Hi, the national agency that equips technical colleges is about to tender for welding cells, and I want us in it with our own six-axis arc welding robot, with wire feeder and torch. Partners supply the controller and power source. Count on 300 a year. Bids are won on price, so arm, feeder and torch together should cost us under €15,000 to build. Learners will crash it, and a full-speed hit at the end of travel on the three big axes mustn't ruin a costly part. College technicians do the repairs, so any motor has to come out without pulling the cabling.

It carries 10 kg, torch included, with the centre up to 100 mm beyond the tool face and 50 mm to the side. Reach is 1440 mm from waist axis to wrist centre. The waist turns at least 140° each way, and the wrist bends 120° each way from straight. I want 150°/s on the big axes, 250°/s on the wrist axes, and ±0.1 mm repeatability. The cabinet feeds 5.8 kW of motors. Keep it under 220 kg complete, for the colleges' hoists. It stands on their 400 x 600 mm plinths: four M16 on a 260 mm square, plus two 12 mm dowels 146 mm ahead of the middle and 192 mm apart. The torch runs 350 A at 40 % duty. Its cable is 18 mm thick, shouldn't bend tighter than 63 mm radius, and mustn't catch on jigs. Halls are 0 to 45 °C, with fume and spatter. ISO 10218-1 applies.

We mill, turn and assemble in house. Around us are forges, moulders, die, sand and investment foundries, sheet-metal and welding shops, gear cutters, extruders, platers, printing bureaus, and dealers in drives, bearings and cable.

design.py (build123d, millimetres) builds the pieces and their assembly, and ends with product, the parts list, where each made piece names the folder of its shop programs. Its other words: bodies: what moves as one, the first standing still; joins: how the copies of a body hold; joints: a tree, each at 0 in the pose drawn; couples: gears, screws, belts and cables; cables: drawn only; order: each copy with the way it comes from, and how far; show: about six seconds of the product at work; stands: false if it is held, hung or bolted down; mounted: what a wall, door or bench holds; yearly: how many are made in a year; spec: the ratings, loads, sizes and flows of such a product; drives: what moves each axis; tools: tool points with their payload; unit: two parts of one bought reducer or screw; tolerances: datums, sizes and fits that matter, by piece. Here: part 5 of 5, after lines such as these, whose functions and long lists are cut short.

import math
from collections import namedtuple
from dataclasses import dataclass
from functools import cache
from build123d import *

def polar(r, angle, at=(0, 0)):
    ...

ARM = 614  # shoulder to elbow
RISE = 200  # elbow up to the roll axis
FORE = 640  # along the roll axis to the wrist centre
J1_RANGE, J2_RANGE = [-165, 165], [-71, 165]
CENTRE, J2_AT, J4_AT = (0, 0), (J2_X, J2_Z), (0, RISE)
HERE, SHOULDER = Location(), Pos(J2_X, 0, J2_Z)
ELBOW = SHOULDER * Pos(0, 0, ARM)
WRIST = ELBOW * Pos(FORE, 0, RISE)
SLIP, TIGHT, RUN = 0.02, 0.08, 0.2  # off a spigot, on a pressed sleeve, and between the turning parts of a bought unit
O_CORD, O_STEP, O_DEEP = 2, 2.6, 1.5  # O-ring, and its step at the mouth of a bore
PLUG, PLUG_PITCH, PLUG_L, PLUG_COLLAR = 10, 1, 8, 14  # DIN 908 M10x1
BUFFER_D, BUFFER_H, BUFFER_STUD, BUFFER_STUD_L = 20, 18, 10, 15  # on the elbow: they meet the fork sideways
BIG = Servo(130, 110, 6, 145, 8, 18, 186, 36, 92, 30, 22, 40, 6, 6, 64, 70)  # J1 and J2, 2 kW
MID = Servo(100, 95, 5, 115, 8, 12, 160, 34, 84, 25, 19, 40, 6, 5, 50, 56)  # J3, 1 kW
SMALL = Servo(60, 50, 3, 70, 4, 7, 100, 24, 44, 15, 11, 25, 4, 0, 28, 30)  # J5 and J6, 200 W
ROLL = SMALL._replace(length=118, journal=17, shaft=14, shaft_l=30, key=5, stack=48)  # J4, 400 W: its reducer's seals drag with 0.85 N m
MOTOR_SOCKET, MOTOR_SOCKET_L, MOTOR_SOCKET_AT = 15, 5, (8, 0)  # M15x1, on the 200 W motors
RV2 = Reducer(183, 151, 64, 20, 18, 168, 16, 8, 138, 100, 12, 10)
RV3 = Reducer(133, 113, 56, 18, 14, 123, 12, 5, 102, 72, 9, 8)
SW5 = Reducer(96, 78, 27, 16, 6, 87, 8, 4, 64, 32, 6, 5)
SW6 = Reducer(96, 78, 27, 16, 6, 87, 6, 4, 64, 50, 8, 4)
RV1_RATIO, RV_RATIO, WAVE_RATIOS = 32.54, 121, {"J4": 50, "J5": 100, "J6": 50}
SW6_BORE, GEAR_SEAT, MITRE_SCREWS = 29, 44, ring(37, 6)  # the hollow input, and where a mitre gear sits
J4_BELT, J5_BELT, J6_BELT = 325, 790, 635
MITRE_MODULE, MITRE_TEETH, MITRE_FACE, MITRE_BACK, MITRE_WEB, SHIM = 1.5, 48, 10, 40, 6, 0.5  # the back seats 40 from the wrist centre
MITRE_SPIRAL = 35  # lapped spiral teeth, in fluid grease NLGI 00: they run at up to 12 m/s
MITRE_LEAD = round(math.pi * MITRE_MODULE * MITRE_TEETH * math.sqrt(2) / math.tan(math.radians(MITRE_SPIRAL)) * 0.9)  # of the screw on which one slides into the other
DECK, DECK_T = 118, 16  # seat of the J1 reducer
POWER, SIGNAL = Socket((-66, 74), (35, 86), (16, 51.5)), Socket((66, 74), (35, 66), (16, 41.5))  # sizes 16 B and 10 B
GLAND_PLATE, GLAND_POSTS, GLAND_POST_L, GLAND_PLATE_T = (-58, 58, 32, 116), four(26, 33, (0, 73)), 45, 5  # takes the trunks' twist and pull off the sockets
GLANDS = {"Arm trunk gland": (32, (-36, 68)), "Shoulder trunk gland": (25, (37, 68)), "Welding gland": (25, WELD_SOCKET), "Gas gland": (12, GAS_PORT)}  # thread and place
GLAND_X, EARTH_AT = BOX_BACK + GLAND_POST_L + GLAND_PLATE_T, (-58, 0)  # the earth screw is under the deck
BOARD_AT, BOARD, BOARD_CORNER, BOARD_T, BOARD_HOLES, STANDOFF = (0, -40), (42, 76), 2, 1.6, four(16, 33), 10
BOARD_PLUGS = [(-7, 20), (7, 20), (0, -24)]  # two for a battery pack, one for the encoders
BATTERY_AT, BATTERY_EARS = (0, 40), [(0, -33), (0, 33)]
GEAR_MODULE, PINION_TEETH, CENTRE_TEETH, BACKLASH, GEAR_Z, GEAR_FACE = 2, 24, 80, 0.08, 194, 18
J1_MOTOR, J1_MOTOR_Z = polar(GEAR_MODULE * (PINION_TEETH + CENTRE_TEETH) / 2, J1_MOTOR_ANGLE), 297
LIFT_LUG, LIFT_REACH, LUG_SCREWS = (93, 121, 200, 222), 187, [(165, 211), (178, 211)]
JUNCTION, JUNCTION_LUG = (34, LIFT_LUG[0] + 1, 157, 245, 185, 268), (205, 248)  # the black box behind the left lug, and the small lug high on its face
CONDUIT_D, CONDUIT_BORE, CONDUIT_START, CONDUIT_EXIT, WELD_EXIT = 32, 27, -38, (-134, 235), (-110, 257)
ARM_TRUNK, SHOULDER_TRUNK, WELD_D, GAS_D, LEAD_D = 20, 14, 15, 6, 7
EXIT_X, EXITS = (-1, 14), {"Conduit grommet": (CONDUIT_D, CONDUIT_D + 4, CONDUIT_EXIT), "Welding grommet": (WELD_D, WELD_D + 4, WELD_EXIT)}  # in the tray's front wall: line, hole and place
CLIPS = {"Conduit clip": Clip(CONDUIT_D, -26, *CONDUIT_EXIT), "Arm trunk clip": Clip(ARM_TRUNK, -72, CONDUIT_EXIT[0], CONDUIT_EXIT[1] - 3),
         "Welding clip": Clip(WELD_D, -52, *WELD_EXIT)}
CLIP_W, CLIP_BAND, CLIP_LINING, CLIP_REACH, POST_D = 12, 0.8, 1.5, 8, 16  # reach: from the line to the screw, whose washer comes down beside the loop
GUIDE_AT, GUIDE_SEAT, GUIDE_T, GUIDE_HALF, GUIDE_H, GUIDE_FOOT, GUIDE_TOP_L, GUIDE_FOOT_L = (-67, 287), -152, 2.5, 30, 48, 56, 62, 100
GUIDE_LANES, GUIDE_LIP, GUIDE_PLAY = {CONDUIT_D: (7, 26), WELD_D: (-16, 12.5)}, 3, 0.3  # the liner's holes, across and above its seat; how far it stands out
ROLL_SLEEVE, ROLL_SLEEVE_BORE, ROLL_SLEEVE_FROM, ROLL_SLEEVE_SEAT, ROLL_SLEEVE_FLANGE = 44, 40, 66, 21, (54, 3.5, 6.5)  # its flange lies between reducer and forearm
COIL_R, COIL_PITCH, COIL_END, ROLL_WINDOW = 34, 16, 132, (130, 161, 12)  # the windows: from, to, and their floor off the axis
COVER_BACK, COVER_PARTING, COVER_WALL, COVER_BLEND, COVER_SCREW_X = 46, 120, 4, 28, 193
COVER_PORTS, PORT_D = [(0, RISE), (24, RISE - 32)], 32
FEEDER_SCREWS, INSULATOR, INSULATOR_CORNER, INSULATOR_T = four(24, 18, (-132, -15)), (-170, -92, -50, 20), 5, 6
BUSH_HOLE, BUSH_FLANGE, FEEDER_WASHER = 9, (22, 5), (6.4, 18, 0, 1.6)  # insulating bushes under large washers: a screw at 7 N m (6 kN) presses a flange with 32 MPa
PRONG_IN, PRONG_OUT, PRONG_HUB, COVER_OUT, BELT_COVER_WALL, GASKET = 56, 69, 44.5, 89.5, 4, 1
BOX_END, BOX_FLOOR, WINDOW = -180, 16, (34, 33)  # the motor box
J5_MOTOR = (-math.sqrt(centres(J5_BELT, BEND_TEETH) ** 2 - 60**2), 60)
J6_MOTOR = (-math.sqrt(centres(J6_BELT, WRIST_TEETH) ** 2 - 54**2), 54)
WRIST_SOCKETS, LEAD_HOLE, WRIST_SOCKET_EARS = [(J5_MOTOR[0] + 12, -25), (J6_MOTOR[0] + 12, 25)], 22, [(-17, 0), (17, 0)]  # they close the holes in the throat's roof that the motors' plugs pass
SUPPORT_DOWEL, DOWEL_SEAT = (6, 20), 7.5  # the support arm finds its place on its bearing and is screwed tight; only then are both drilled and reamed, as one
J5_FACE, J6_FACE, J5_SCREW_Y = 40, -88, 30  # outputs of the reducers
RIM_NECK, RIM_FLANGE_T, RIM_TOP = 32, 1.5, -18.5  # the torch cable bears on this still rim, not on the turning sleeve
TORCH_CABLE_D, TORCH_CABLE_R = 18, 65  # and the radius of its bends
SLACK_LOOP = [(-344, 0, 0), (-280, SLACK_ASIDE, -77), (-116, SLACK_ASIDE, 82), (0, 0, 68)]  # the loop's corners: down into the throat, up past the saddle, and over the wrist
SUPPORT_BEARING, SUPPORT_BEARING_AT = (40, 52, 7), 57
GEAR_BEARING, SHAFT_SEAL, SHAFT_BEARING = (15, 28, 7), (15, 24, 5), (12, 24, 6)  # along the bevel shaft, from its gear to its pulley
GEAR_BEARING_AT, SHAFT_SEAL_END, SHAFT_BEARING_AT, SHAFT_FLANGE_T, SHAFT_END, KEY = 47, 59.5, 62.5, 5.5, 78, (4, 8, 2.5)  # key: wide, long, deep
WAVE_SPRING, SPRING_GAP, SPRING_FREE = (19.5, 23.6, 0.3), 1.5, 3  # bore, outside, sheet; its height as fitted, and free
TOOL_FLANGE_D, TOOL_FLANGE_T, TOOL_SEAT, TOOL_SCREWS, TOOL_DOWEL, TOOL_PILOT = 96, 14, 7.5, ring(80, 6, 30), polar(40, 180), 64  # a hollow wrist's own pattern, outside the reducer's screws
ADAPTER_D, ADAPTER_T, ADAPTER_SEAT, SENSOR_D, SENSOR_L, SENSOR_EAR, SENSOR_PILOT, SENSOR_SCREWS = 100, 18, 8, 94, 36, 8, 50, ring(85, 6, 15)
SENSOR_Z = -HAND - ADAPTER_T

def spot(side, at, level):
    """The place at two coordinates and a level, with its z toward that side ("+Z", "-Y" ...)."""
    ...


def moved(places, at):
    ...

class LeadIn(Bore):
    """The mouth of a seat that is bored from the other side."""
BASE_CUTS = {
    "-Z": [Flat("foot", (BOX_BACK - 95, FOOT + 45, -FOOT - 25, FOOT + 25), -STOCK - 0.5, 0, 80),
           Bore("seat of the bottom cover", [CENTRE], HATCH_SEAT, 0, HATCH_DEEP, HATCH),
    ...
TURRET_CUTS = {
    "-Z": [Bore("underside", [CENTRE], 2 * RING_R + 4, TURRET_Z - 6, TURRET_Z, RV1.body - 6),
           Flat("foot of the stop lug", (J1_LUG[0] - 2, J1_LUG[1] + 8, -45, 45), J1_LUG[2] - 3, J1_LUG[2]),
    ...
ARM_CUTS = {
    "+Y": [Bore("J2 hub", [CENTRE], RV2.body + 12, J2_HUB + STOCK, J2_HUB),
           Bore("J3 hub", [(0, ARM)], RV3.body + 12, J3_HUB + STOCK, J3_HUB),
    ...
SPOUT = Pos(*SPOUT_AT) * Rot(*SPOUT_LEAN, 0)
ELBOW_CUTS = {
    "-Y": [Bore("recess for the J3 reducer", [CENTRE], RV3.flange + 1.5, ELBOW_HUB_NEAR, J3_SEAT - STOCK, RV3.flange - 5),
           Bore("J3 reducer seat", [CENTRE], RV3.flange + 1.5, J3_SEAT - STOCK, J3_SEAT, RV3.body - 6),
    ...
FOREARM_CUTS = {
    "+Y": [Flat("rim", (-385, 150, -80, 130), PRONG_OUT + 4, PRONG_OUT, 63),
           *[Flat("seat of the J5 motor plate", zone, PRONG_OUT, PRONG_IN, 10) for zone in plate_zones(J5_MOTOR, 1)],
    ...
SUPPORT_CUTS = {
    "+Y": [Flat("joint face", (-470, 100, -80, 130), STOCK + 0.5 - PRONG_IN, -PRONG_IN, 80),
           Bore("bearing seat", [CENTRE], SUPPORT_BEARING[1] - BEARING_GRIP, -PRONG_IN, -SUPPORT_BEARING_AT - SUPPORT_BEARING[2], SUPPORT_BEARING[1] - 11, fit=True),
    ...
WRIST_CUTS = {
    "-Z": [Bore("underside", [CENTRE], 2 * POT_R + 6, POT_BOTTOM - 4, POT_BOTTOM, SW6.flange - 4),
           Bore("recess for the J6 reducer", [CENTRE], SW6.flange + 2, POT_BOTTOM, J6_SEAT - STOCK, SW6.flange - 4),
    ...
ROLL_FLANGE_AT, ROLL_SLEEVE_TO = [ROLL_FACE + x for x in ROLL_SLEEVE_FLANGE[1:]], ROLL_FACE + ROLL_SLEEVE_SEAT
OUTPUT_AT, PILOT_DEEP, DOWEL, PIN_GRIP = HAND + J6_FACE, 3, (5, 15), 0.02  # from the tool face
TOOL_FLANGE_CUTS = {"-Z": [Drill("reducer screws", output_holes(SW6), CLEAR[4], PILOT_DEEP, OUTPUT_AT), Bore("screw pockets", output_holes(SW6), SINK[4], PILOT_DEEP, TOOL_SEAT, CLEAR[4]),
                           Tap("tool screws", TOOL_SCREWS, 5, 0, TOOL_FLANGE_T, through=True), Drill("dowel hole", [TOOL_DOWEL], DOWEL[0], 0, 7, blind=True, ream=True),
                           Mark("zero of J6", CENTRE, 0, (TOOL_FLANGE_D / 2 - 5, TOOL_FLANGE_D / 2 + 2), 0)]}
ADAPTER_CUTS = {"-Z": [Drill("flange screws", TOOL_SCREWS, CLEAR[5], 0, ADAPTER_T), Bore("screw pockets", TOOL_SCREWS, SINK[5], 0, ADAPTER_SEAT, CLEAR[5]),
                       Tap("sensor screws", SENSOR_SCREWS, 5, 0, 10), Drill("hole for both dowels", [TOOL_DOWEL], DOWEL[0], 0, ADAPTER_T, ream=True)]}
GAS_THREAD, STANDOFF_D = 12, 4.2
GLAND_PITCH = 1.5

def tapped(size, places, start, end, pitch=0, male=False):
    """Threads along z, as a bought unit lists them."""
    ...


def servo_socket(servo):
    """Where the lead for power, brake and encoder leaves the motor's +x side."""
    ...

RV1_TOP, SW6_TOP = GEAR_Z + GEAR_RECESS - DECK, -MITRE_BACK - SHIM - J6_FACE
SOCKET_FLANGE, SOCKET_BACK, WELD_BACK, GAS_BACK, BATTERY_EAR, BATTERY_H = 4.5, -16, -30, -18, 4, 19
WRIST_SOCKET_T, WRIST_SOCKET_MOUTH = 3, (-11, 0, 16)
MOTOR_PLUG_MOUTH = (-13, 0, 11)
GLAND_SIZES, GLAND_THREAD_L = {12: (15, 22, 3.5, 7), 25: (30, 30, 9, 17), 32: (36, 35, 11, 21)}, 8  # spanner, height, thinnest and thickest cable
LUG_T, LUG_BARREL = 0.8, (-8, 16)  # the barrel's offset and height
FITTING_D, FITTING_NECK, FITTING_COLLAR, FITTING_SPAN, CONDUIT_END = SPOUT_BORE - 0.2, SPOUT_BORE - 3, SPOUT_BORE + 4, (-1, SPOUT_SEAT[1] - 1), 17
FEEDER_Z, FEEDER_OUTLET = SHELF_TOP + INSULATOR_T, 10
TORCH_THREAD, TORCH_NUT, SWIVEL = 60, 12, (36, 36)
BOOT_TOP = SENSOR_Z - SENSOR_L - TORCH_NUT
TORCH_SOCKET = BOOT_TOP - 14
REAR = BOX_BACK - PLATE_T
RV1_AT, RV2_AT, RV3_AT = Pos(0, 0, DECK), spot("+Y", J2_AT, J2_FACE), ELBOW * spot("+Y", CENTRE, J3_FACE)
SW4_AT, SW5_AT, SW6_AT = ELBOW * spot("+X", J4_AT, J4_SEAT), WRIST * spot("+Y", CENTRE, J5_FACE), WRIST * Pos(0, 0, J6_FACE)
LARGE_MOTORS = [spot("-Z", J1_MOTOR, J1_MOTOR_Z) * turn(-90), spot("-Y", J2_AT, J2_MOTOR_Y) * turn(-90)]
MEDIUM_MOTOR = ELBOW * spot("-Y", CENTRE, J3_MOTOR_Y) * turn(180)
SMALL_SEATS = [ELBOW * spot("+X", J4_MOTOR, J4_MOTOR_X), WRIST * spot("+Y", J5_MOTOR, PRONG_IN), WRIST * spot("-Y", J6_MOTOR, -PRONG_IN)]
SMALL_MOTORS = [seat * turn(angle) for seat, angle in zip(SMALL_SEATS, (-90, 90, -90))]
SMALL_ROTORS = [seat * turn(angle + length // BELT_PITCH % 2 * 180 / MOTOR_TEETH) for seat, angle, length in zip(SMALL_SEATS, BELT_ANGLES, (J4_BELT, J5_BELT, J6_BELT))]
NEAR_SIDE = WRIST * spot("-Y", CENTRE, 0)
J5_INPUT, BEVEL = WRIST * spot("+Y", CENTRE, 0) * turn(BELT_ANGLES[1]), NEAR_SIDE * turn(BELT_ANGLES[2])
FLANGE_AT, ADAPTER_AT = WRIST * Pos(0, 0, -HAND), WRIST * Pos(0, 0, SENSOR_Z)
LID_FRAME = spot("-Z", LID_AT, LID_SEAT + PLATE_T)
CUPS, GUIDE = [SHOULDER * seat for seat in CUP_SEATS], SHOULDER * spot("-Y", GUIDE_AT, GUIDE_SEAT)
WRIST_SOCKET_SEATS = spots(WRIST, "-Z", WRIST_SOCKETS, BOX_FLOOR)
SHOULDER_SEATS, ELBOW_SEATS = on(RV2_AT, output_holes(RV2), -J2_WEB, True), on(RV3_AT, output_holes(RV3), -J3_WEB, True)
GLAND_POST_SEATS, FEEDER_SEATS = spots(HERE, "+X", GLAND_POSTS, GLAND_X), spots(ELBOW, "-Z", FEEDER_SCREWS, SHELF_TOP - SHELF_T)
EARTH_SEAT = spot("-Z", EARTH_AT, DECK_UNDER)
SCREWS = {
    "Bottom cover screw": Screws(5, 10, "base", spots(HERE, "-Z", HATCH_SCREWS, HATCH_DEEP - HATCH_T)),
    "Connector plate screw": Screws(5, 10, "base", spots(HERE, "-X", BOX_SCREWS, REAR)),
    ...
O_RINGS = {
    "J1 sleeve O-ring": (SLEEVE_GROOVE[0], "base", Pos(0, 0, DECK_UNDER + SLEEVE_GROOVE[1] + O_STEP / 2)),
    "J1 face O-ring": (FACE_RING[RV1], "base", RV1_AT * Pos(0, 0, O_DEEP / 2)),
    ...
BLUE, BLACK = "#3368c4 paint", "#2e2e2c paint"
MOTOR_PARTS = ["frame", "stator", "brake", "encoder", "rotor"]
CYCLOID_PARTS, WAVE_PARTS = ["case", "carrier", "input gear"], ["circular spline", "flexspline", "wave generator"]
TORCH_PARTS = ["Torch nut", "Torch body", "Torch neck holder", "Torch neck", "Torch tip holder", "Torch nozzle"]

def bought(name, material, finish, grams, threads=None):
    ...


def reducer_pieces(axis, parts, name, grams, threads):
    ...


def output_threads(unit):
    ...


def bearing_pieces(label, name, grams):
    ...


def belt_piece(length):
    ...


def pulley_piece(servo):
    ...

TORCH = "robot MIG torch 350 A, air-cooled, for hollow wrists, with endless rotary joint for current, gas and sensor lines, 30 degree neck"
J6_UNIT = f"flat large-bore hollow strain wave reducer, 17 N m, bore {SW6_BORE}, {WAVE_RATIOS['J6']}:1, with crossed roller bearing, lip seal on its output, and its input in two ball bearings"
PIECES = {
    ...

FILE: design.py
    **reducer_pieces("J5", WAVE_PARTS, f"flat strain wave reducer size 20, 28 N m, {WAVE_RATIOS['J5']}:1, sealed, with input shaft and crossed roller bearing", (380, 320, 150),
                     (None, output_threads(SW5), tapped(4, [CENTRE], SHAFT_END - J5_FACE, SHAFT_END - J5_FACE - 10))),
    **reducer_pieces("J6", WAVE_PARTS, J6_UNIT, (460, 280, 250), (None, output_threads(SW6), tapped(3, MITRE_SCREWS, SW6_TOP, SW6_TOP - 8))),
    **bearing_pieces("J6 input bearing", J6_UNIT, (17, 23)),
    **bearing_pieces("Gear bearing", "ball bearing 6902, 15 x 28 x 7", (6, 10)),
    **bearing_pieces("Centre gear bearing", "thin section bearing 60 x 78 x 10, radial, C3 clearance, 11.4 kN", (45, 58)),
    **bearing_pieces("Support bearing", "thin section bearing 40 x 52 x 7, radial, C3 clearance, 3.4 kN, sealed", (14, 19)),
    **bearing_pieces("Shaft bearing", "sealed ball bearing 6901-2RS, 12 x 24 x 6", (4, 7)),
    "J4 belt": belt_piece(J4_BELT), "J5 belt": belt_piece(J5_BELT), "J6 belt": belt_piece(J6_BELT),
    "Motor pulley": pulley_piece(SMALL), "Roll motor pulley": pulley_piece(ROLL),
    **{name: bought(f"spiral {name.lower()} module {MITRE_MODULE}, {MITRE_TEETH} teeth, {MITRE_SPIRAL} degrees, case-hardened, lapped as a pair", "hardened steel", "ground steel", 180)
       for name in ("Left-hand mitre gear", "Right-hand mitre gear")},
    "J1 lip seal": bought("rotary shaft seal 50 x 72 x 8, type A, nbr", "rubber", "black rubber", 37),
    "J6 lip seal": bought("rotary shaft seal 28 x 35 x 4, type G, nbr", "rubber", "black rubber", 3),
    "Shaft lip seal": bought("rotary shaft seal 15 x 24 x 5, type A, nbr", "rubber", "black rubber", 3),
    "Wave spring": {**bought(f"wave spring washer for bearing 6901, {WAVE_SPRING[1]} x {WAVE_SPRING[0]} x {WAVE_SPRING[2]}, free height {SPRING_FREE}, 50 N at {SPRING_GAP}", "spring steel", "bright steel", 0.3), "flexible": True},
    "End cap": bought("rubber-covered end cap seal 47 x 4, nbr", "rubber", "black rubber", 10),
    "Stop buffer": bought(f"polyurethane stop buffer {BUFFER_D} x {BUFFER_H} on a steel core with collar, stud M{BUFFER_STUD} 10.9", "rubber", "black rubber", 36, tapped(BUFFER_STUD, [CENTRE], 0, -BUFFER_STUD_L, male=True)),
    "Grease plug": bought("screw plug DIN908 M10x1, steel, hexagon socket 5", "mild steel S235", "zinc steel", 7, tapped(PLUG, [CENTRE], -1.5, -PLUG_L, PLUG_PITCH, True)),
    "Sealing ring": bought("flat sealing ring DIN 7603 10 x 14 x 1, copper, for M10", "copper", "copper", 0.7),
    "Shaft key": bought("parallel key DIN6885 A 4 x 4 x 8, steel C45", "steel C45", "steel", 1),
    "Power socket": bought("heavy-duty connector size 16 B, bulkhead housing with keyed insert and leading earth, 6 pins 690 V 40 A and 36 pins 250 V 10 A", "aluminium", "grey paint", 260),
    "Signal socket": bought("heavy-duty connector size 10 B, bulkhead housing with keyed 42-pin insert, gold contacts, 250 V 10 A", "aluminium", "grey paint", 190),
    "Welding socket": bought("insulated welding panel socket 50-70, 400 A", "brass", "black plastic", 130),
    "Wrist socket": bought("angled flange socket IP67 with gasket and pigtail, keyed, for motor, brake and encoder, 250 V 8 A", "zinc", "nickel", 50),
    "Motor plug": bought(f"angled keyed plug M{MOTOR_SOCKET}x1 for motor, brake and encoder, 250 V 8 A, with coupling nut", "PA6", "black plastic", 14, tapped(MOTOR_SOCKET, [CENTRE], 0, MOTOR_SOCKET_L, 1)),
    "Gas fitting": bought("push-in bulkhead fitting M12x1 for 6 mm hose", "brass", "brass", 25, tapped(GAS_THREAD, [CENTRE], 0, GAS_BACK, 1, True)),
    "Gas fitting nut": bought("lock nut M12x1 of the bulkhead fitting", "brass", "brass", 6, tapped(GAS_THREAD, [CENTRE], 0, 5, 1)),
    **{name: bought(f"cable gland M{size}x{GLAND_PITCH} for {GLAND_SIZES[size][2]} to {GLAND_SIZES[size][3]} mm", "PA6", "black plastic", size - 9,
                    tapped(size, [CENTRE], 0, -GLAND_THREAD_L, GLAND_PITCH, True)) for name, (size, _) in GLANDS.items()},
    "Gland plate spacer": bought(f"aluminium spacer for M4, {GLAND_POST_L} long, outside 8", "aluminium", "aluminium", 4),
    "Earth terminal": bought("serrated crimp ring terminal M5, bent 90 degrees, 4 mm2", "copper", "tin", 2),
    "Battery pack": bought("encoder battery pack, two AA lithium thionyl cells, 3.6 V 5.2 Ah, fused, with keyed plug", "ABS", "black plastic", 55),
    **{name: bought(f"cushioned steel loop clamp DIN 3016-1, {c.d} x {CLIP_W}, with long tabs for M5", "steel", "black rubber", round(0.45 * c.d)) for name, c in CLIPS.items()},
    **{name: bought(f"flanged rubber grommet for a {hole} mm hole, bore {bore}", "rubber", "black rubber", round(0.12 * hole)) for name, (bore, hole, _) in EXITS.items()},
    "Junction box": bought("junction box IP65 with cable glands and keyed motor and encoder plugs", "ABS", "#10131c plastic", 320, tapped(5, LUG_SCREWS, 0, -12)),
    "Conduit fitting": bought(f"conduit end fitting for {CONDUIT_D} mm conduit, with strain relief and lead outlets", "PA6", "black plastic", 14),
    "Cable bush": bought(f"flanged rubber grommet for a {PORT_D} mm hole, bore {PORT_D - 5}", "rubber", "black rubber", 4),
    "Insulating bush": bought(f"insulating shoulder bush for M6, flange {BUSH_FLANGE[0]} x {BUSH_FLANGE[1]}, epoxy glass laminate G10, 300 MPa in compression", "epoxy glass laminate", "green plastic", 3.5),
    "Feeder washer": bought("large or penny washer ISO7093 M6, 18 x 1.6, zinc steel", "mild steel", "zinc steel", 2.8),
    "Wire feeder": bought("four-roll wire feeder 24 V 80 W for 0.8 to 1.6 mm wire, with gas valve", "aluminium", BLACK, 6500, tapped(6, FEEDER_SCREWS, FEEDER_Z, FEEDER_Z + 11)),
    "Shock sensor": bought("torch shock sensor for hollow wrists, 24 V break contact, insulated", "aluminium", "grey steel", 620, tapped(TORCH_THREAD, [CENTRE], -SENSOR_L, -SENSOR_L - 10, 1.5, True)),
    "Torch nut": bought(TORCH, "aluminium", "steel", 130, tapped(TORCH_THREAD, [CENTRE], SENSOR_Z - SENSOR_L, SENSOR_Z - SENSOR_L - TORCH_NUT, 1.5)),
    "Torch body": bought(TORCH, "PA6", "#2e2e2c plastic", 380), "Torch swivel": bought(TORCH, "brass", "brass", 260), "Torch neck holder": bought(TORCH, "stainless steel", "steel", 300),
    "Torch neck": bought(TORCH, "copper", "steel", 230), "Torch tip holder": bought(TORCH, "brass", "brass", 100), "Torch nozzle": bought(TORCH, "copper", "nickel", 95),
    "Standoff": {"bought": f"STANDOFF M3x{STANDOFF}"}, "Fitting set screw": {"bought": "ISO4026 M4x8"}, "Pulley set screw, thread lock": {"bought": "ISO4026 M4x6"},
    "J2 output washer": {"bought": f"ISO7089 M{RV2.out_screw}"}, "J3 output washer": {"bought": f"ISO7089 M{RV3.out_screw}"}, "Gland plate washer": {"bought": "ISO7089 M4"},
    "Bridge washer": {"bought": "ISO7089 M5"}, "Clip washer": {"bought": "ISO7089 M5"}, "Plate washer": {"bought": "ISO7089 M4"},
    "Support dowel": {"bought": f"ISO2338 {SUPPORT_DOWEL[0]}x{SUPPORT_DOWEL[1]}"},
    **{name: bought(f"diamond locating pin {DOWEL[0]} x {DOWEL[1]}, hardened and ground, shank p6", "steel", "ground steel", 1.9) for name in ("Tool dowel", "Sensor dowel")},
    **{name: {"bought": f"ORING {bore:g}x{O_CORD}"} for name, (bore, _, _) in O_RINGS.items()},
    **{name: {"bought": f"{s.standard} M{s.size}x{s.length}", "finish": "blackened steel"} for name, s in SCREWS.items()},
}


def one(*names):
    return [f"{name}-1" for name in names]


def some(name, *numbers):
    return [f"{name}-{n}" for n in numbers]


def each(name, places):
    return some(name, *range(1, len(places) + 1))


def every(name):
    return each(name, SCREWS[name].places)


def motor(label, n, parts=MOTOR_PARTS):
    return [f"{label} motor {part}-{n}" for part in parts]


def unit(axis, parts):
    return [f"{axis} reducer {part}-1" for part in parts]


def rings(label, n=1):
    return [f"{label} inner ring-{n}", f"{label} outer ring-{n}"]


def plugs(*numbers):
    return some("Sealing ring", *numbers) + some("Grease plug", *numbers)


SMALL_UNITS = [("Roll", 1, "Roll motor pulley-1"), ("Small", 1, "Motor pulley-1"), ("Small", 2, "Motor pulley-2")]  # J4 to J6: motor, its copy, its pulley


def pulley_on(k):
    label, n, pulley = SMALL_UNITS[k]
    return [f"{label} motor rotor-{n}", pulley, f"Pulley set screw, thread lock-{k + 1}"]


FIXED = MOTOR_PARTS[:4]
BODIES = {
    "base": one("Base", "J1 reducer carrier"),
    "turret": [*one("Turret", "J1 reducer case", "Centre gear bearing outer ring", "J1 lip seal", "Junction box", "J2 reducer case", *CLIPS, *EXITS), *each("Clip washer", CLIPS),
               *motor("Large", 1, FIXED), *motor("Large", 2, FIXED), *plugs(1, 2, 4)],
    "J1 input": one("J1 reducer input", "J1 centre gear", "Centre gear bearing inner ring"),
    "J1 rotor": ["Large motor rotor-1", "J1 pinion-1"],
    "J2 rotor": ["Large motor rotor-2", "J2 reducer input gear-1"],
    "lower arm": [*one("Lower arm", "J2 reducer carrier", "J3 reducer carrier", "Shoulder cover", "Conduit guide", "Guide liner", "J3 stop fork"), *some("J2 stop cup", 1, 2), *plugs(5, 6),
                  *each("J2 output washer", SHOULDER_SEATS), *each("J3 output washer", ELBOW_SEATS)],
    "elbow": [*one("Elbow housing", "J3 reducer case", "Elbow side plate", "Elbow cover", "J4 motor cap", "Conduit fitting", "J4 reducer circular spline", "J4 motor bridge", "J4 belt",
                   "Feeder back plate", "Feeder shelf", "Feeder insulator", "Wire feeder"), *motor("Medium", 1, FIXED), *motor("Roll", 1, FIXED),
              "Fitting set screw-1", *some("Cable bush", 1, 2), *each("Insulating bush", FEEDER_SEATS), *each("Feeder washer", FEEDER_SEATS), *some("Bridge washer", 1, 2, 3, 4), *some("Stop buffer", 1, 2), *plugs(7)],
    "J3 rotor": one("Medium motor rotor", "J3 reducer input gear"),
    "J4 input": one("J4 reducer wave generator", "J4 pulley"),
    "J4 rotor": pulley_on(0),
    "forearm": [*one("Forearm", "J4 reducer flexspline", "J4 sleeve", "Support arm", "Left belt cover", "Right belt cover", "J5 belt", "J6 belt", "J5 reducer circular spline",
                     "Support bearing outer ring", "Left cover gasket", "Right cover gasket"), *motor("Small", 1, FIXED), *motor("Small", 2, FIXED),
                *some("Wrist socket", 1, 2), *some("Motor plug", 1, 2), *some("Motor plate", 1, 2), *some("Support dowel", 1, 2), *some("Plate washer", *range(1, 9))],
    "J5 input": one("J5 reducer wave generator", "J5 pulley", "End washer"),
    "J5 rotor": pulley_on(1),
    "wrist": [*one("Wrist housing", "J5 reducer flexspline", "End cap", "Trunnion", "Support bearing inner ring", "J6 lip seal", "J6 reducer circular spline",
                   "Cable rim", "Shaft lip seal", "Wave spring", "Gear bearing outer ring", "Shaft bearing outer ring"), *some("J6 input bearing outer ring", 1, 2), *plugs(8, 9)],
    "bevel shaft": [*one("Bevel shaft", "Shaft key", "Left-hand mitre gear", "Bevel shim", "Wrist pulley", "Gear bearing inner ring", "Shaft bearing inner ring"), "End washer-2"],
    "J6 input": ["J6 reducer wave generator-1", "Right-hand mitre gear-1", "Bevel shim-2", *some("J6 input bearing inner ring", 1, 2)],
    "J6 rotor": pulley_on(2),
    "flange": one("Tool flange", "J6 reducer flexspline", "J6 sleeve", "Tool dowel", "Torch adapter", "Shock sensor", "Sensor dowel", *TORCH_PARTS),
    "swivel": one("Torch swivel"),
}
for label, group_of in SCREWS.items():
    BODIES[group_of.body] += every(label)
for label, (_, owner, _) in O_RINGS.items():
    BODIES[owner] += one(label)

UP, DOWN, LEFT, RIGHT, FRONT, BACK = [0, 0, 1], [0, 0, -1], [0, 1, 0], [0, -1, 0], [1, 0, 0], [-1, 0, 0]


def xyz(vector):
    return [round(v, 4) for v in vector]


def point(frame, *at):
    return xyz((frame * Pos(*at)).position)


def hinge(name, parent, body, frame, axis, span=None):
    return {"name": name, "type": "hinge", "on": parent, "moves": body, "at": xyz(frame.position), "axis": axis, **({"range": span} if span else {})}


def put(copies, way, travel):
    return {"put": copies, "from": way, "travel": travel}


def drive_in(name, travel=0):
    """The step that drives one group of screws."""
    return put(every(name), xyz(SCREWS[name].places[0].z_axis.direction), travel or SCREWS[name].length + 10)


def group(name, first, steps, way, travel, **more):
    return [{"group": name, "steps": [{"put": first}, *steps]}, {**put([f"@{name}"], way, travel), **more}]


def plug_in(way, *numbers):
    return [put(some("Sealing ring", *numbers), way, 200), put(some("Grease plug", *numbers), way, 200)]


def small_motor(k, screw_name, way, back):
    """The steps that make a small motor ready on its plate: shaft toward way."""
    label, n, pulley = SMALL_UNITS[k]
    return [put(motor(label, n), back, 40), drive_in(screw_name, 110), put([pulley], way, 40),
            put([f"Pulley set screw, thread lock-{k + 1}"], xyz((SMALL_ROTORS[k] * spot("+Y", CENTRE, 0)).z_axis.direction), 15)]


def cups_on():
    """The steps that screw both cups of the J2 stop to their lug."""
    return [put([f"{name}-{n}"], xyz(seat.z_axis.direction), 40) for n, seat in enumerate(CUPS, 1) for name in ("J2 stop cup", "Cup screw, thread lock")]


def wound(name):
    return {"put": one(name), "in_place": "wound"}  # an endless belt is looped over its pulleys while the motor is slack in its slots


ORDER = [
    {"put": one("Base")}, put(one("J1 stop tongue"), UP, 20), drive_in("Tongue screw, thread lock"), *plug_in(LEFT, 3),
    *group("turret", one("Turret"), [
        put(one("J1 lip seal"), DOWN, 100),
        *group("J1 reducer", unit("J1", ["case", "carrier", "input"]), [
            put(one("J1 centre gear"), UP, 20), drive_in("Centre gear screw, thread lock"), put(rings("Centre gear bearing"), UP, 20),
            put(one("J1 case O-ring"), UP, 70), put(one("J1 face O-ring"), DOWN, 10)], DOWN, 90),
        drive_in("J1 case screw")], UP, 70),
    drive_in("J1 output screw", 130),
    *group("J1 sleeve", one("J1 sleeve"), [put(one("J1 sleeve O-ring"), UP, 140), put(["J1 liner-1"], UP, 15), put(["J1 liner-2"], DOWN, 15)], DOWN, 250), drive_in("J1 sleeve screw", 115),
    put(one("J1 motor O-ring"), UP, 20),
    *group("J1 motor", motor("Large", 1), [put(one("J1 pinion"), DOWN, 50), drive_in("J1 pinion screw, thread lock")], UP, 260), drive_in("J1 motor screw", 240),
    *group("J2 reducer", unit("J2", CYCLOID_PARTS), [put(one("J2 case O-ring"), LEFT, 70), put(one("J2 face O-ring"), RIGHT, 10)], RIGHT, 110), drive_in("J2 case screw"),
    *plug_in(LEFT, 4), put(one("J2 motor O-ring"), LEFT, 20), put(motor("Large", 2), LEFT, 60), drive_in("J2 motor screw", 240), drive_in("J2 input screw, thread lock", 90),
    *plug_in(LEFT, 1, 2),
    put(one(*EXITS), BACK, 17), put(one(*CLIPS), UP, 70), put(each("Clip washer", CLIPS), UP, 70), drive_in("Clip screw, thread lock", 80),
    put(one("Junction box"), LEFT, 60), drive_in("Junction box screw"),
    *group("lower arm", one("Lower arm"), [*cups_on(), put(one("J3 stop fork"), LEFT, 20), drive_in("Fork screw, thread lock"), *plug_in(RIGHT, 5, 6)], RIGHT, 130),
    put(each("J2 output washer", SHOULDER_SEATS), RIGHT, 80), drive_in("J2 output screw", 80),
    put(one("Shoulder cover"), RIGHT, 40), drive_in("Shoulder cover screw", 40),
    *group("elbow", one("Elbow housing"), [
        *group("J3 reducer", unit("J3", CYCLOID_PARTS), [put(one("J3 case O-ring"), LEFT, 90), put(one("J3 face O-ring"), RIGHT, 10)], RIGHT, 130), drive_in("J3 case screw"),
        put(one("J3 motor O-ring"), LEFT, 20), put(motor("Medium", 1), LEFT, 60), drive_in("J3 motor screw", 180), drive_in("J3 input screw, thread lock", 110),
        *plug_in(LEFT, 7), put(some("Stop buffer", 1, 2), RIGHT, 30), put(one("Elbow side plate"), LEFT, 20), drive_in("Side plate screw, thread lock")], LEFT, 60),
    put(each("J3 output washer", ELBOW_SEATS), RIGHT, 70), drive_in("J3 output screw", 70),
    *group("forearm", one("Forearm"), [put(one("J4 sleeve"), BACK, 30), put(unit("J4", WAVE_PARTS), BACK, 185), drive_in("J4 output screw", 80)], FRONT, 185),
    drive_in("J4 case screw"), put(one("J4 pulley"), BACK, 120), drive_in("J4 pulley screw, thread lock"),
    *group("J4 motor", one("J4 motor bridge"), small_motor(0, "J4 motor screw", FRONT, BACK), BACK, 40), wound("J4 belt"),
    put(some("Bridge washer", 1, 2, 3, 4), BACK, 20), drive_in("Bridge screw"),
    *group("elbow cover", one("Elbow cover"), [put(one("Conduit fitting"), xyz(-SPOUT.z_axis.direction), 60), put(one("Fitting set screw"), xyz(-SPOUT.x_axis.direction), 20),
                                               put(some("Cable bush", 1, 2), BACK, 15)], BACK, 150),
    drive_in("Elbow cover screw", 60), put(one("J4 motor cap"), BACK, 30), drive_in("Motor cap screw", 30),
    put(some("Wrist socket", 1, 2), DOWN, 120), drive_in("Wrist socket screw, thread lock", 120),  # each pigtail goes up through the roof, and hangs out of its motor's window
    put(unit("J5", WAVE_PARTS), LEFT, 50), drive_in("J5 case screw"),
    *group("wrist", one("Wrist housing"), [
        put(one("Cable rim"), DOWN, 90), put(one("J6 lip seal"), DOWN, 90),
        *group("J6 reducer", [*unit("J6", WAVE_PARTS), *rings("J6 input bearing", 1), *rings("J6 input bearing", 2)], [
            put(one("J6 case O-ring"), UP, 30), put(one("J6 face O-ring"), DOWN, 10),
            put(["Bevel shim-2"], UP, 10), put(["Right-hand mitre gear-1"], UP, 20), drive_in("Driven mitre screw, thread lock")], DOWN, 90), drive_in("J6 case screw", 45),
        *group("tool flange", one("Tool flange"), [put(one("J6 sleeve"), UP, 20), put(one("Tool dowel"), DOWN, 15)], DOWN, 90), drive_in("J6 output screw"),
        *plug_in(FRONT, 8), *plug_in(BACK, 9)], RIGHT, 130),
    drive_in("J5 output screw", 100), put(one("End cap"), RIGHT, 40), put(one("Trunnion O-ring"), RIGHT, 15),
    *group("trunnion", one("Trunnion"), [
        put(one("Shaft lip seal"), LEFT, 25), put(rings("Gear bearing"), LEFT, 20),
        *group("bevel shaft", one("Bevel shaft"), [put(["Bevel shim-1"], LEFT, 10), put(["Left-hand mitre gear-1"], LEFT, 20), drive_in("Driving mitre screw, thread lock")], LEFT, 50),
        put(one("Wave spring"), RIGHT, 25), put(rings("Shaft bearing"), RIGHT, 25), put(one("Shaft key"), xyz(BEVEL.x_axis.direction), 10)], RIGHT, 50,
           lead=-MITRE_LEAD, at=xyz(WRIST.position)), drive_in("Trunnion screw"),  # the spiral teeth turn as they enter
    *group("support arm", one("Support arm"), [put(rings("Support bearing"), LEFT, 20)], RIGHT, 40), drive_in("Support arm screw"),
    put(some("Support dowel", 1, 2), RIGHT, 30),  # their holes are drilled and reamed now, from the solid, once the wrist is seen to turn freely
    put(one("J5 pulley"), LEFT, 20), put(["End washer-1"], LEFT, 15), drive_in("J5 pulley screw, thread lock"),
    put(one("Wrist pulley"), RIGHT, 20), put(["End washer-2"], RIGHT, 15), drive_in("J6 pulley screw, thread lock"),
    *group("J5 motor", ["Motor plate-1"], small_motor(1, "J5 motor screw", LEFT, RIGHT), LEFT, 130), wound("J5 belt"),
    put(some("Plate washer", 1, 2, 3, 4), LEFT, 30), drive_in("J5 plate screw"),
    *group("J6 motor", ["Motor plate-2"], small_motor(2, "J6 motor screw", RIGHT, LEFT), RIGHT, 130), wound("J6 belt"),
    put(some("Plate washer", 5, 6, 7, 8), RIGHT, 30), drive_in("J6 plate screw"), put(["Motor plug-1"], RIGHT, 40), put(["Motor plug-2"], LEFT, 45),
    put(one("Left cover gasket"), LEFT, 30), put(one("Left belt cover"), LEFT, 30), drive_in("Left cover screw"),
    put(one("Right cover gasket"), RIGHT, 30), put(one("Right belt cover"), RIGHT, 30), drive_in("Right cover screw"),
    *group("guide", one("Conduit guide"), [put(one("Guide liner"), LEFT, 55)], RIGHT, 30), drive_in("Guide screw, thread lock"),
    *group("feeder bracket", one("Feeder back plate"), [put(one("Feeder shelf"), BACK, 20)], BACK, 30), drive_in("Bracket screw, thread lock"),
    put(one("Feeder insulator"), UP, 20), put(one("Wire feeder"), UP, 160), put(each("Insulating bush", FEEDER_SEATS), DOWN, 20),
    put(each("Feeder washer", FEEDER_SEATS), DOWN, 20), drive_in("Feeder screw, thread lock"),
    put(one("Torch adapter"), DOWN, 20), drive_in("Adapter screw"), *group("shock sensor", one("Shock sensor"), [put(one("Sensor dowel"), UP, 15)], DOWN, 20), drive_in("Sensor screw", 60),
    put(one(*TORCH_PARTS, "Torch swivel"), DOWN, 30),
    *group("connector plate", one("Connector plate"), [
        put(one("Power socket", "Signal socket", "Welding socket", "Gas fitting"), BACK, 40), drive_in("Socket screw", 40),
        put(one("Gas fitting nut"), FRONT, 20), put(each("Gland plate spacer", GLAND_POSTS), FRONT, 20), put(one("Gland plate"), FRONT, 20),
        put(each("Gland plate washer", GLAND_POSTS), FRONT, 20), drive_in("Gland plate screw"), put(one(*GLANDS), FRONT, 20)], BACK, 100), drive_in("Connector plate screw"),
    *group("battery cover", one("Battery cover"), [put(some("Standoff", 1, 2, 3, 4), UP, 15), put(one("Battery board"), DOWN, 30), drive_in("Board screw"),
                                                   put(one("Battery pack"), DOWN, 30), drive_in("Battery screw")], UP, 40), drive_in("Battery cover screw"),
    put(one("Earth terminal"), DOWN, 110), drive_in("Earth screw", 110), put(one("Bottom cover"), DOWN, 20), drive_in("Bottom cover screw"),
]


def cable(d, *points, finish="black rubber"):
    """Each point: body, its frame, place, heading."""
    return {"d": d, "finish": finish, "through": [[body, point(frame, *at), xyz(Vector(*way).normalized())] for body, frame, at, way in points]}


def run(body, frame, radius, *corners):
    """The points of a stretch that goes straight from corner to corner, with bends of one radius."""
    corners = [Vector(*corner) for corner in corners]
    points = [(corners[0], corners[1] - corners[0])]
    for before, corner, after in zip(corners, corners[1:], corners[2:]):
        into, out = (corner - before).normalized(), (after - corner).normalized()
        back, steps = radius * math.tan(math.radians(into.get_angle(out) / 2)), math.ceil(into.get_angle(out) / 23)
        arc = Edge.make_tangent_arc(corner - into * back, into, corner + out * back)
        points += [(arc @ (k / steps), arc % (k / steps)) for k in range(steps + 1)]
    points.append((corners[-1], corners[-1] - corners[-2]))
    return [(body, frame, at, way) for k, (at, way) in enumerate(points) if k == 0 or (at - points[k - 1][0]).length > 0.3]


BEND = 3.15  # radius of a cable's bends, in diameters
INNER, TIP_ROOM, JACKET_END = REAR - SOCKET_BACK, 7, GLAND_X - GLAND_THREAD_L - 4
GUIDE_ENDS = {d: [("lower arm", GUIDE, (x, way * (GUIDE_TOP_L / 2 + GUIDE_LIP), z), UP) for way in (-1, 1)] for d, (x, z) in GUIDE_LANES.items()}


def trunk(d, name, start, straight, loop, arch):
    """Through its gland, once round under the deck, up the J1 sleeve and over into the tray: a metre in which J1 twists it 165 degrees."""
    at = GLANDS[name][1]
    return [*run("base", HERE, BEND * d, (start, *at), (straight, *at), *loop, (*loop[-1][:2], DECK)), *run("turret", HERE, BEND * d, (*arch[0][:2], GEAR_Z), *arch)]


def cores(d, socket, name, at_socket, at_gland):
    """A trunk's jacket ends just behind its gland, and its loose cores go on to both sockets' inserts."""
    return cable(d, *run("base", HERE, 0, (INNER, *moved([at_socket], socket.at)[0]), (JACKET_END, *moved([at_gland], GLANDS[name][1])[0])))


def branch(d, angle, straight, *corners):
    """The stretch of a lead from its place in the conduit's end, round corners in the elbow cover."""
    return run("elbow", ELBOW, BEND * d, *[(SPOUT * Pos(*polar(8.7, angle), s)).position for s in (CONDUIT_END, straight)], *corners)


def to_wrist_motor(k, turns, angle, straight, corner):
    """Round the J4 sleeve in a loose coil, in by a window, and beside the torch cable to a socket in the forearm's roof; then the pigtail, with a loop round the motor's encoder."""
    start, rise, side = COIL_END - turns * COIL_PITCH, COIL_PITCH / (2 * math.pi * COIL_R), math.copysign(1, WRIST_SOCKETS[k][1])
    coil = [("elbow", ELBOW, (start + COIL_PITCH * n / 12, *polar(COIL_R, 30 * n - 90, J4_AT)), (rise, *polar(1, 30 * n))) for n in range(1, round(12 * turns))]
    way_in = [(COIL_END, COIL_R, 0), (COIL_END + 11 * rise, COIL_R, 11), (137, 17, 27), (146, -6, 19), (168, -13, 6), (205, -15, 0), (ROLL_SLEEVE_TO, -15, 0)]
    x, z = (J5_MOTOR, J6_MOTOR)[k]
    plug = (MOTOR_PLUG_MOUTH[0], SMALL.length - PRONG_IN + MOTOR_PLUG_MOUTH[2], -MOTOR_SOCKET_AT[0])
    loop = [(16, 26, BOX_FLOOR - z), (16, 26, -30), (27, 33, -15), (26, 45, 35), (-34, 38, 15), (-25, *plug[1:]), plug]
    return [cable(LEAD_D, *branch(LEAD_D, angle, straight, corner, (start - 22 * rise, -22, RISE - COIL_R), (start, 0, RISE - COIL_R)), *coil,
                  *run("forearm", ELBOW, BEND * LEAD_D, *[(u, -side * v, RISE - side * w) for u, v, w in way_in]), ("forearm", WRIST_SOCKET_SEATS[k], WRIST_SOCKET_MOUTH, FRONT)),
            cable(5, *run("forearm", WRIST, BEND * 5, *[(x + u, side * v, z + w) for u, v, w in loop]))]

def board_plug(n, across=0, up=0):
    return BOARD_AT[0] + BOARD_PLUGS[n][0] + across, BOARD_AT[1] + BOARD_PLUGS[n][1], STANDOFF + BOARD_T + TIP_ROOM + up


def on_lid(radius, *corners):
    return run("base", HERE, radius, *[(LID_FRAME * Pos(*corner)).position for corner in corners])


def battery_lead(pole, finish):
    x, _, z = board_plug(0, 1.25 * pole)
    return cable(1.6, *on_lid(5.5, (x, BATTERY_AT[1] - 28, z), (x, 4, z), (x, -6, z + 9), board_plug(0, 1.25 * pole, 9), board_plug(0, 1.25 * pole)), finish=finish)


BOARD_LEAD = (LID_FRAME * Pos(*board_plug(2))).position

# The cabinet, which is left out, holds the six servo drives, the 24 V supply and the two-channel stop circuit: a stop removes torque and drops the brakes.
# Rail            source                      volts   amps                               way
# motor power     one drive for each axis     200 AC  J1, J2: 11, peak 33 (2.5 mm2)      power socket (a 40 A pin a phase), shoulder trunk
#                                                     J3: 6, peak 18 (1.5 mm2)           power socket (two 10 A pins a phase), arm trunk
#                                                     J4: 2.8, peak 8.4; J5, J6: 1.6, peak 5 (0.75 mm2)   power socket (a 10 A pin a phase), arm trunk
# brakes          each drive's brake output   24 DC   3.2 in all                         power socket (twelve 10 A pins; 31 cores in all), both trunks
# encoders        each drive's encoder input  5 DC    0.9 in all                         signal socket (42 cores in all), screened pairs in both trunks
# encoder memory  battery pack                3.6 DC  0.0003                             battery board, signal socket, both trunks
# feeder, valve   welding source              24 DC   4                                  signal socket, arm trunk, feeder's control lead
# shock sensor    safety input                24 DC   0.02                               arm trunk, feeder's control lead, two cores of the torch cable, the torch's rotary joint
# earth           cabinet                                                                power socket, the base's earth screw, and a core in each motor's lead
# arc             welding source              34 DC   350 at 40 %, 221 rms               welding socket, welding cable (50 mm2, 285 A), feeder, torch cable; back by the work clamp
# Each motor has one lead for its windings, brake, encoder and earth: J1 and J2 from the junction box, where the shoulder trunk ends, and J3 to J6 from the arm trunk.
# The arm trunk is those four leads and the control lead in one jacket, which ends in the conduit's mouth; with the gas hose they fill the conduit to 41 %.
# Nothing is cut or joined in the turret's tray: clips grip arm trunk, conduit and welding cable there, behind the grommets, so that J1's twist and J2's bending end at them.
# The arm trunk's bend out of the J1 sleeve, at three diameters, stands a little above the tray's rim
# The drives limit and fuse each rail. Ties hold the leads in the elbow cover and in the forearm, and are not drawn
# Gas runs from its fitting through hoses, the feeder's valve and the torch cable to the nozzle; the bought units' passages are not drawn
CABLES = [
    cable(ARM_TRUNK, *trunk(ARM_TRUNK, "Arm trunk gland", JACKET_END, -205, [(-128, -36, 50), (-83, -116, 40), (117, -107, 43), (116, 104, 44), (-22, 119, 30), (-4, -8, 62)],
                            [(-4, -8, 310), (-148, -26, 274), *[(x, *CLIPS["Arm trunk clip"][2:]) for x in (-137, CONDUIT_START)]])),
    cable(SHOULDER_TRUNK, *trunk(SHOULDER_TRUNK, "Shoulder trunk gland", JACKET_END, -205, [(-122, 11, 66), (-68, -97, 52), (100, -87, 46), (99, 85, 50), (12, 98, 34), (13, -2, 23)],
                                 [(13, -2, 286), (188, 36, 292), (40, 89, 228), (40, JUNCTION[2], 228)])),
    cable(WELD_D, *trunk(WELD_D, "Welding gland", REAR - WELD_BACK, -219, [(-137, -27, 69), (-69, -96, 67), (111, -106, 62), (128, 94, 62), (46, 90, 59), (6, 11, 40)],
                         [(6, 11, 268), (-108, -2, 256), (-108, *WELD_EXIT), (44, *WELD_EXIT), (84, -146, 322)]),
          ("lower arm", SHOULDER, (-48, -162, -20), (-0.06, -0.03, 1)), *GUIDE_ENDS[WELD_D],
          ("lower arm", SHOULDER, (-66, -166, 494), (0.22, 0, 1)), ("lower arm", SHOULDER, (-14, -167, ARM + 28), (0.48, 0, 0.88)), ("elbow", ELBOW, (15, -126, 116), (-0.05, 0.7, 0.7)),
          ("elbow", ELBOW, (-34, -36, 170), (-0.5, 0.8, 0.3))),  # welding current: from the tray on, in free air behind the conduit
    cable(GAS_D, *trunk(GAS_D, "Gas gland", REAR - GAS_BACK, -204, [(-119, 6, 30), (-60, -60, 22), (64, -60, 18), (64, 64, 16), (-60, 70, 18), (-60, 8, 76), (-15, 7, 79)],
                        [(-13, 2, 257), (-53, 3, 247), (-160, -33, 242), (-145, -136, 240), (-71, -135, 252), *[(x, CONDUIT_EXIT[0], 245) for x in (-46, CONDUIT_START)]])),
    cores(12, POWER, "Arm trunk gland", (8, 0), (-3, -1)),
    cores(7, SIGNAL, "Arm trunk gland", (-15, 10), (5, 4)),
    cores(8, POWER, "Shoulder trunk gland", (16, -16), (-3, -2)),
    cores(6, SIGNAL, "Shoulder trunk gland", (-8, -2), (4, 2)),
    cable(4, *run("base", HERE, 13, (INNER, POWER.at[0], 104), (-262, POWER.at[0], 104), (-225, -44, 100), (-150, -40, 86), (-100, -14, 71), (EARTH_AT[0] + LUG_BARREL[0], EARTH_AT[1], 71),
                  (EARTH_SEAT * Pos(LUG_BARREL[0], 0, LUG_BARREL[1])).position), finish="green plastic"),  # protective earth, from the power socket to the base
    battery_lead(-1, "red plastic"),
    battery_lead(1, "black plastic"),
    cable(4, *run("base", HERE, 13, BOARD_LEAD, (BOARD_LEAD.X, BOARD_LEAD.Y, 112), (BOARD_LEAD.X, 122, 104), (BOARD_LEAD.X, 122, 18), (BOARD_LEAD.X, 76, 18), (BOARD_LEAD.X, 76, 52),
                  (INNER, 76, 52))),  # board to the encoder lines, slack enough to lay the battery cover aside
    cable(11, *run("turret", HERE, 35, (JUNCTION[0], 205, 240), (-40, 205, 240), (J1_MOTOR[0], 200, (LARGE_MOTORS[0] * Pos(*servo_socket(BIG))).position.Z),
                   (LARGE_MOTORS[0] * Pos(*servo_socket(BIG))).position)),  # J1 motor
    cable(24, ("turret", HERE, (68, 205, JUNCTION[5]), (0.6, -0.35, 0.6)), ("turret", LARGE_MOTORS[1], servo_socket(BIG), (0.12, -0.2, 1))),  # J2 motor, in a hose
    cable(CONDUIT_D, *run("turret", HERE, BEND * CONDUIT_D, (CONDUIT_START, *CONDUIT_EXIT), (73, *CONDUIT_EXIT), (106, -154, 293)),
          ("lower arm", SHOULDER, (-23, -177, -20), (-0.06, 0, 1)), *GUIDE_ENDS[CONDUIT_D], ("lower arm", SHOULDER, (-43, -177, 494), (0.22, 0.01, 1)),
          ("lower arm", SHOULDER, (10, -182, ARM + 16), (0.52, 0.06, 0.85)), ("elbow", ELBOW * SPOUT, (0, 0, FITTING_SPAN[0]), SPOUT.z_axis.direction),
          ("elbow", ELBOW * SPOUT, (0, 0, CONDUIT_END), SPOUT.z_axis.direction)),  # the conduit
    cable(9, *branch(9, 90, 48, (100, -80, 145), (103, 11, 140), (59, 27, 162), (COVER_BACK - 6, 27, 162)), ("elbow", ELBOW, (-10, 54, 133), (-0.7, 0.45, -0.55)),
          ("elbow", ELBOW, (-114, 108, 50), (0, 0.05, -1)), ("elbow", MEDIUM_MOTOR, servo_socket(MID), FRONT)),  # J3 motor
    cable(LEAD_D, *branch(LEAD_D, 150, 43, (81, -89, 150), (50, -79, 152), (ELBOW.inverse() * SMALL_MOTORS[0] * Pos(*servo_socket(ROLL))).position)),  # J4 motor
    *to_wrist_motor(0, 3.25, 270, 54, (98, -80, 158)),  # J5 motor: 700 mm in the coil take J4's 157 degrees by bending, not by twisting
    *to_wrist_motor(1, 3.75, 210, 48, (84, -80, 158)),  # J6 motor
    cable(GAS_D, *branch(GAS_D, 30, 54, (105, -81, 156), (74, 7, 137), (56, 17, 169), (-20, 17, 169))),  # gas
    cable(6, *branch(6, 330, 58, (117, -82, 149), (86, 57, 157), (55, 27, 174), (-20, 27, 174))),  # feeder's control lead
    # torch cable: wire, current, gas and the sensor's cores. Only the feeder and the swivel hold it; it slides in both sleeves and on the saddle, and enters the wrist on the J5 axis.
    # Its slack loop for J5 lies free and is drawn at J5's zero: with the wrist straight or bent up, it leaves the saddle and hangs under the forearm
    cable(TORCH_CABLE_D, ("elbow", ELBOW, (FEEDER_OUTLET, *J4_AT), FRONT), ("elbow", ELBOW, (ROLL_SLEEVE_FROM, *J4_AT), FRONT),
          *run("forearm", WRIST, TORCH_CABLE_R, (ROLL_SLEEVE_TO - FORE, 0, 0), *SLACK_LOOP, (0, 0, 0))[:-3],  # between the wrist's cheeks its bend follows J5
          ("wrist", WRIST, (0, 0, 0), DOWN), ("wrist", WRIST, (0, 0, RIM_TOP), DOWN), ("swivel", WRIST, (0, 0, TORCH_SOCKET), DOWN)),
]


def close_fits(cuts):
    """H7 and a close position for every seat and reamed hole of a piece; closer where two seats, bored in one set-up, centre an input gear in its reducer."""
    seats = [(side, f) for side, features in cuts.items() for f in features if (getattr(f, "fit", False) or getattr(f, "ream", False)) and not isinstance(f, LeadIn)]
    in_line = [f"{axis} {part} pilot" for axis in ("J2", "J3") for part in ("reducer", "motor")]
    return {"general": "ISO 2768-mK", "features": [{"at": xyz(spot(side, at, (f.top + f.floor) / 2).position), "d": f.d, "size": "H7", "position": 0.06 if f.name in in_line else 0.1}
                                                   for side, f in seats for at in f.places]}


def turned_fits(size, *seats):
    """Bearing seats (diameter, level) of a turned piece, whose shoulders lie within 0.1."""
    return {"general": "ISO 2768-fH", "features": [{"at": [0, 0, z], "d": d, "size": size} for d, z in seats]}


def tool_fits(cuts, *pilots):
    """The same for a piece that carries the torch, with its turned pilots (diameter, level)."""
    fits = close_fits(cuts)
    return {**fits, "features": [{**f, "position": 0.04} for f in fits["features"]] + [{"at": [0, 0, z], "d": d, "size": "H7"} for d, z in pilots]}


product = {
    "name": "Six-axis arc welding robot",
    "yearly": 300,
    "pieces": PIECES,
    "bodies": BODIES,
    "joins": [["Feeder shelf-1", "Feeder back plate-1", "weld"], ["J4 sleeve-1", "Forearm-1", "press"], ["J6 sleeve-1", "Tool flange-1", "glue"],
              ["J1 lip seal-1", "Turret-1", "press"], ["J6 lip seal-1", "Wrist housing-1", "press"], ["End cap-1", "Wrist housing-1", "press"], ["Tool dowel-1", "Tool flange-1", "press"],
              ["Shaft lip seal-1", "Trunnion-1", "press"], ["Sensor dowel-1", "Shock sensor-1", "press"], *[[f"J1 liner-{n}", "J1 sleeve-1", "snap"] for n in (1, 2)],
              ["Centre gear bearing outer ring-1", "Turret-1", "glue"],  # it slides to its place in retaining compound
              ["Centre gear bearing inner ring-1", "J1 centre gear-1", "press"], ["Support bearing outer ring-1", "Support arm-1", "press"],
              *[[f"Support dowel-{n}", "Forearm-1", "press"] for n in (1, 2)], *[[f"Cable bush-{n}", "Elbow cover-1", "press"] for n in (1, 2)],
              *[[copy, "Turret-1", "press"] for copy in one(*EXITS)],
              *[[f"Standoff-{n}", "Battery cover-1", "press"] for n in (1, 2, 3, 4)]],
    "joints": [
        hinge("J1", "base", "turret", RV1_AT, UP, J1_RANGE),
        hinge("J2", "turret", "lower arm", SHOULDER, LEFT, J2_RANGE),
        hinge("J3", "lower arm", "elbow", ELBOW, RIGHT, [-83, 147]),
        hinge("J4", "elbow", "forearm", SW4_AT, FRONT, [-157, 157]),
        hinge("J5", "forearm", "wrist", WRIST, LEFT, [-225, 45]),
        hinge("J6", "wrist", "flange", FLANGE_AT, DOWN, [-360, 360]),
        hinge("J1 input", "turret", "J1 input", Pos(0, 0, GEAR_Z), UP),
        hinge("J1 rotor", "turret", "J1 rotor", LARGE_MOTORS[0], UP),
        hinge("J2 rotor", "turret", "J2 rotor", LARGE_MOTORS[1], LEFT),
        hinge("J3 rotor", "elbow", "J3 rotor", MEDIUM_MOTOR, RIGHT),
        hinge("J4 input", "elbow", "J4 input", SW4_AT, FRONT),
        hinge("J4 rotor", "elbow", "J4 rotor", SMALL_SEATS[0], FRONT),
        hinge("J5 input", "forearm", "J5 input", SW5_AT, LEFT),
        hinge("J5 rotor", "forearm", "J5 rotor", SMALL_SEATS[1], LEFT),
        hinge("J6 input", "wrist", "J6 input", SW6_AT, DOWN),
        hinge("bevel shaft", "wrist", "bevel shaft", NEAR_SIDE * Pos(0, 0, SUPPORT_BEARING_AT), RIGHT),
        hinge("J6 rotor", "forearm", "J6 rotor", SMALL_SEATS[2], RIGHT),
        hinge("torch swivel", "flange", "swivel", WRIST * Pos(0, 0, BOOT_TOP), DOWN),  # its cable holds it while the torch turns
    ],
    "couples": [
        {"follows": "J1 input", "drive": "J1", "ratio": -RV1_RATIO, "between": unit("J1", ["input", "carrier"]), "unit": True},
        {"follows": "J1 rotor", "drive": "J1 input", "ratio": -CENTRE_TEETH / PINION_TEETH, "between": one("J1 pinion", "J1 centre gear")},
        {"follows": "J2 rotor", "drive": "J2", "ratio": RV_RATIO, "between": unit("J2", ["input gear", "carrier"]), "unit": True},
        {"follows": "J3 rotor", "drive": "J3", "ratio": -RV_RATIO, "between": unit("J3", ["input gear", "carrier"]), "unit": True},
        *[{"follows": f"{axis} input", "drive": axis, "ratio": -ratio, "between": unit(axis, ["wave generator", "flexspline"]), "unit": True} for axis, ratio in WAVE_RATIOS.items()],
        {"follows": "J4 rotor", "drive": "J4 input", "between": one("Roll motor pulley", "J4 pulley"), "belt": "J4 belt-1"},
        {"follows": "J5 rotor", "drive": "J5 input", "between": one("Motor pulley", "J5 pulley"), "belt": "J5 belt-1"},
        {"follows": "bevel shaft", "drive": "J6 input", "ratio": -1, "between": one("Left-hand mitre gear", "Right-hand mitre gear")},
        {"follows": "J6 rotor", "drive": "bevel shaft", "between": ["Motor pulley-2", "Wrist pulley-1"], "belt": "J6 belt-1"},  # this rotor also turns with J5
    ],
    "drives": [
        {"joint": "J1", "by": motor("Large", 1, ["stator", "rotor"]), "rated": 490, "peak": 1225, "speed": 173, "brake": True},
        {"joint": "J2", "by": motor("Large", 2, ["stator", "rotor"]), "rated": 600, "peak": 1500, "speed": 171, "brake": True},  # the reducer's limits: the motor gives 650 through it
        {"joint": "J3", "by": motor("Medium", 1, ["stator", "rotor"]), "rated": 245, "peak": 612, "speed": 173, "brake": True},
        {"joint": "J4", "by": motor("Roll", 1, ["stator", "rotor"]), "rated": 50, "peak": 108, "speed": 370, "brake": True},
        {"joint": "J5", "by": motor("Small", 1, ["stator", "rotor"]), "rated": 28, "peak": 57, "speed": 297, "brake": True},
        {"joint": "J6", "by": motor("Small", 2, ["stator", "rotor"]), "rated": 17, "peak": 39, "speed": 375, "brake": True, "with": "J5"},
    ],
    "tools": [{"on": "Tool flange-1", "at": xyz(FLANGE_AT.position), "payload_kg": 10}],
    "tolerances": {"Base": close_fits(BASE_CUTS), "Turret": close_fits(TURRET_CUTS), "Lower arm": close_fits(ARM_CUTS), "Elbow housing": close_fits(ELBOW_CUTS),
                   "Forearm": close_fits(FOREARM_CUTS), "Support arm": close_fits(SUPPORT_CUTS), "Wrist housing": close_fits(WRIST_CUTS),
                   "Tool flange": tool_fits(TOOL_FLANGE_CUTS, (TOOL_PILOT, PILOT_DEEP / 2)), "Torch adapter": tool_fits(ADAPTER_CUTS, (SENSOR_PILOT, PILOT_DEEP / 2)),
                   "Trunnion": turned_fits("H7", (GEAR_BEARING[1], GEAR_BEARING_AT + 3), (SHAFT_BEARING[1] + SLIP, SHAFT_BEARING_AT + 3)),
                   "Bevel shaft": turned_fits("js6", (GEAR_BEARING[0], GEAR_BEARING_AT + 3), (SHAFT_BEARING[0], SHAFT_BEARING_AT + 3)),
                   "together": [["Support arm", "Forearm"]]},
    "cables": CABLES,
    "order": ORDER,
    "show": [{"move": {"J1": -40, "J2": 20, "J3": -8, "J4": 25, "J5": -32, "J6": 70}, "seconds": 1.3},
             {"move": {"J1": -24, "J2": 42, "J3": 2, "J4": 12, "J5": -48, "J6": 30}, "seconds": 0.9},
             {"move": {"J1": 24, "J2": 42, "J3": 2, "J4": -12, "J5": -48, "J6": -30}, "seconds": 2.2, "steady": True},
             {"move": {"J1": 45, "J2": 5, "J3": 20, "J4": -60, "J5": -70, "J6": -330}, "seconds": 1.3},
             {"move": {"J1": 0, "J2": 0, "J3": 0, "J4": 0, "J5": 0, "J6": 0}, "seconds": 1.3}],
    # J1 to J3 meet their stops 2 to 4 degrees past their ranges; J4 to J6 are limited by the controller alone
    "stands": False,
    "mounted": ["Base-1"],
    "spec": {"grams": 170000, "watts": 5800},
}
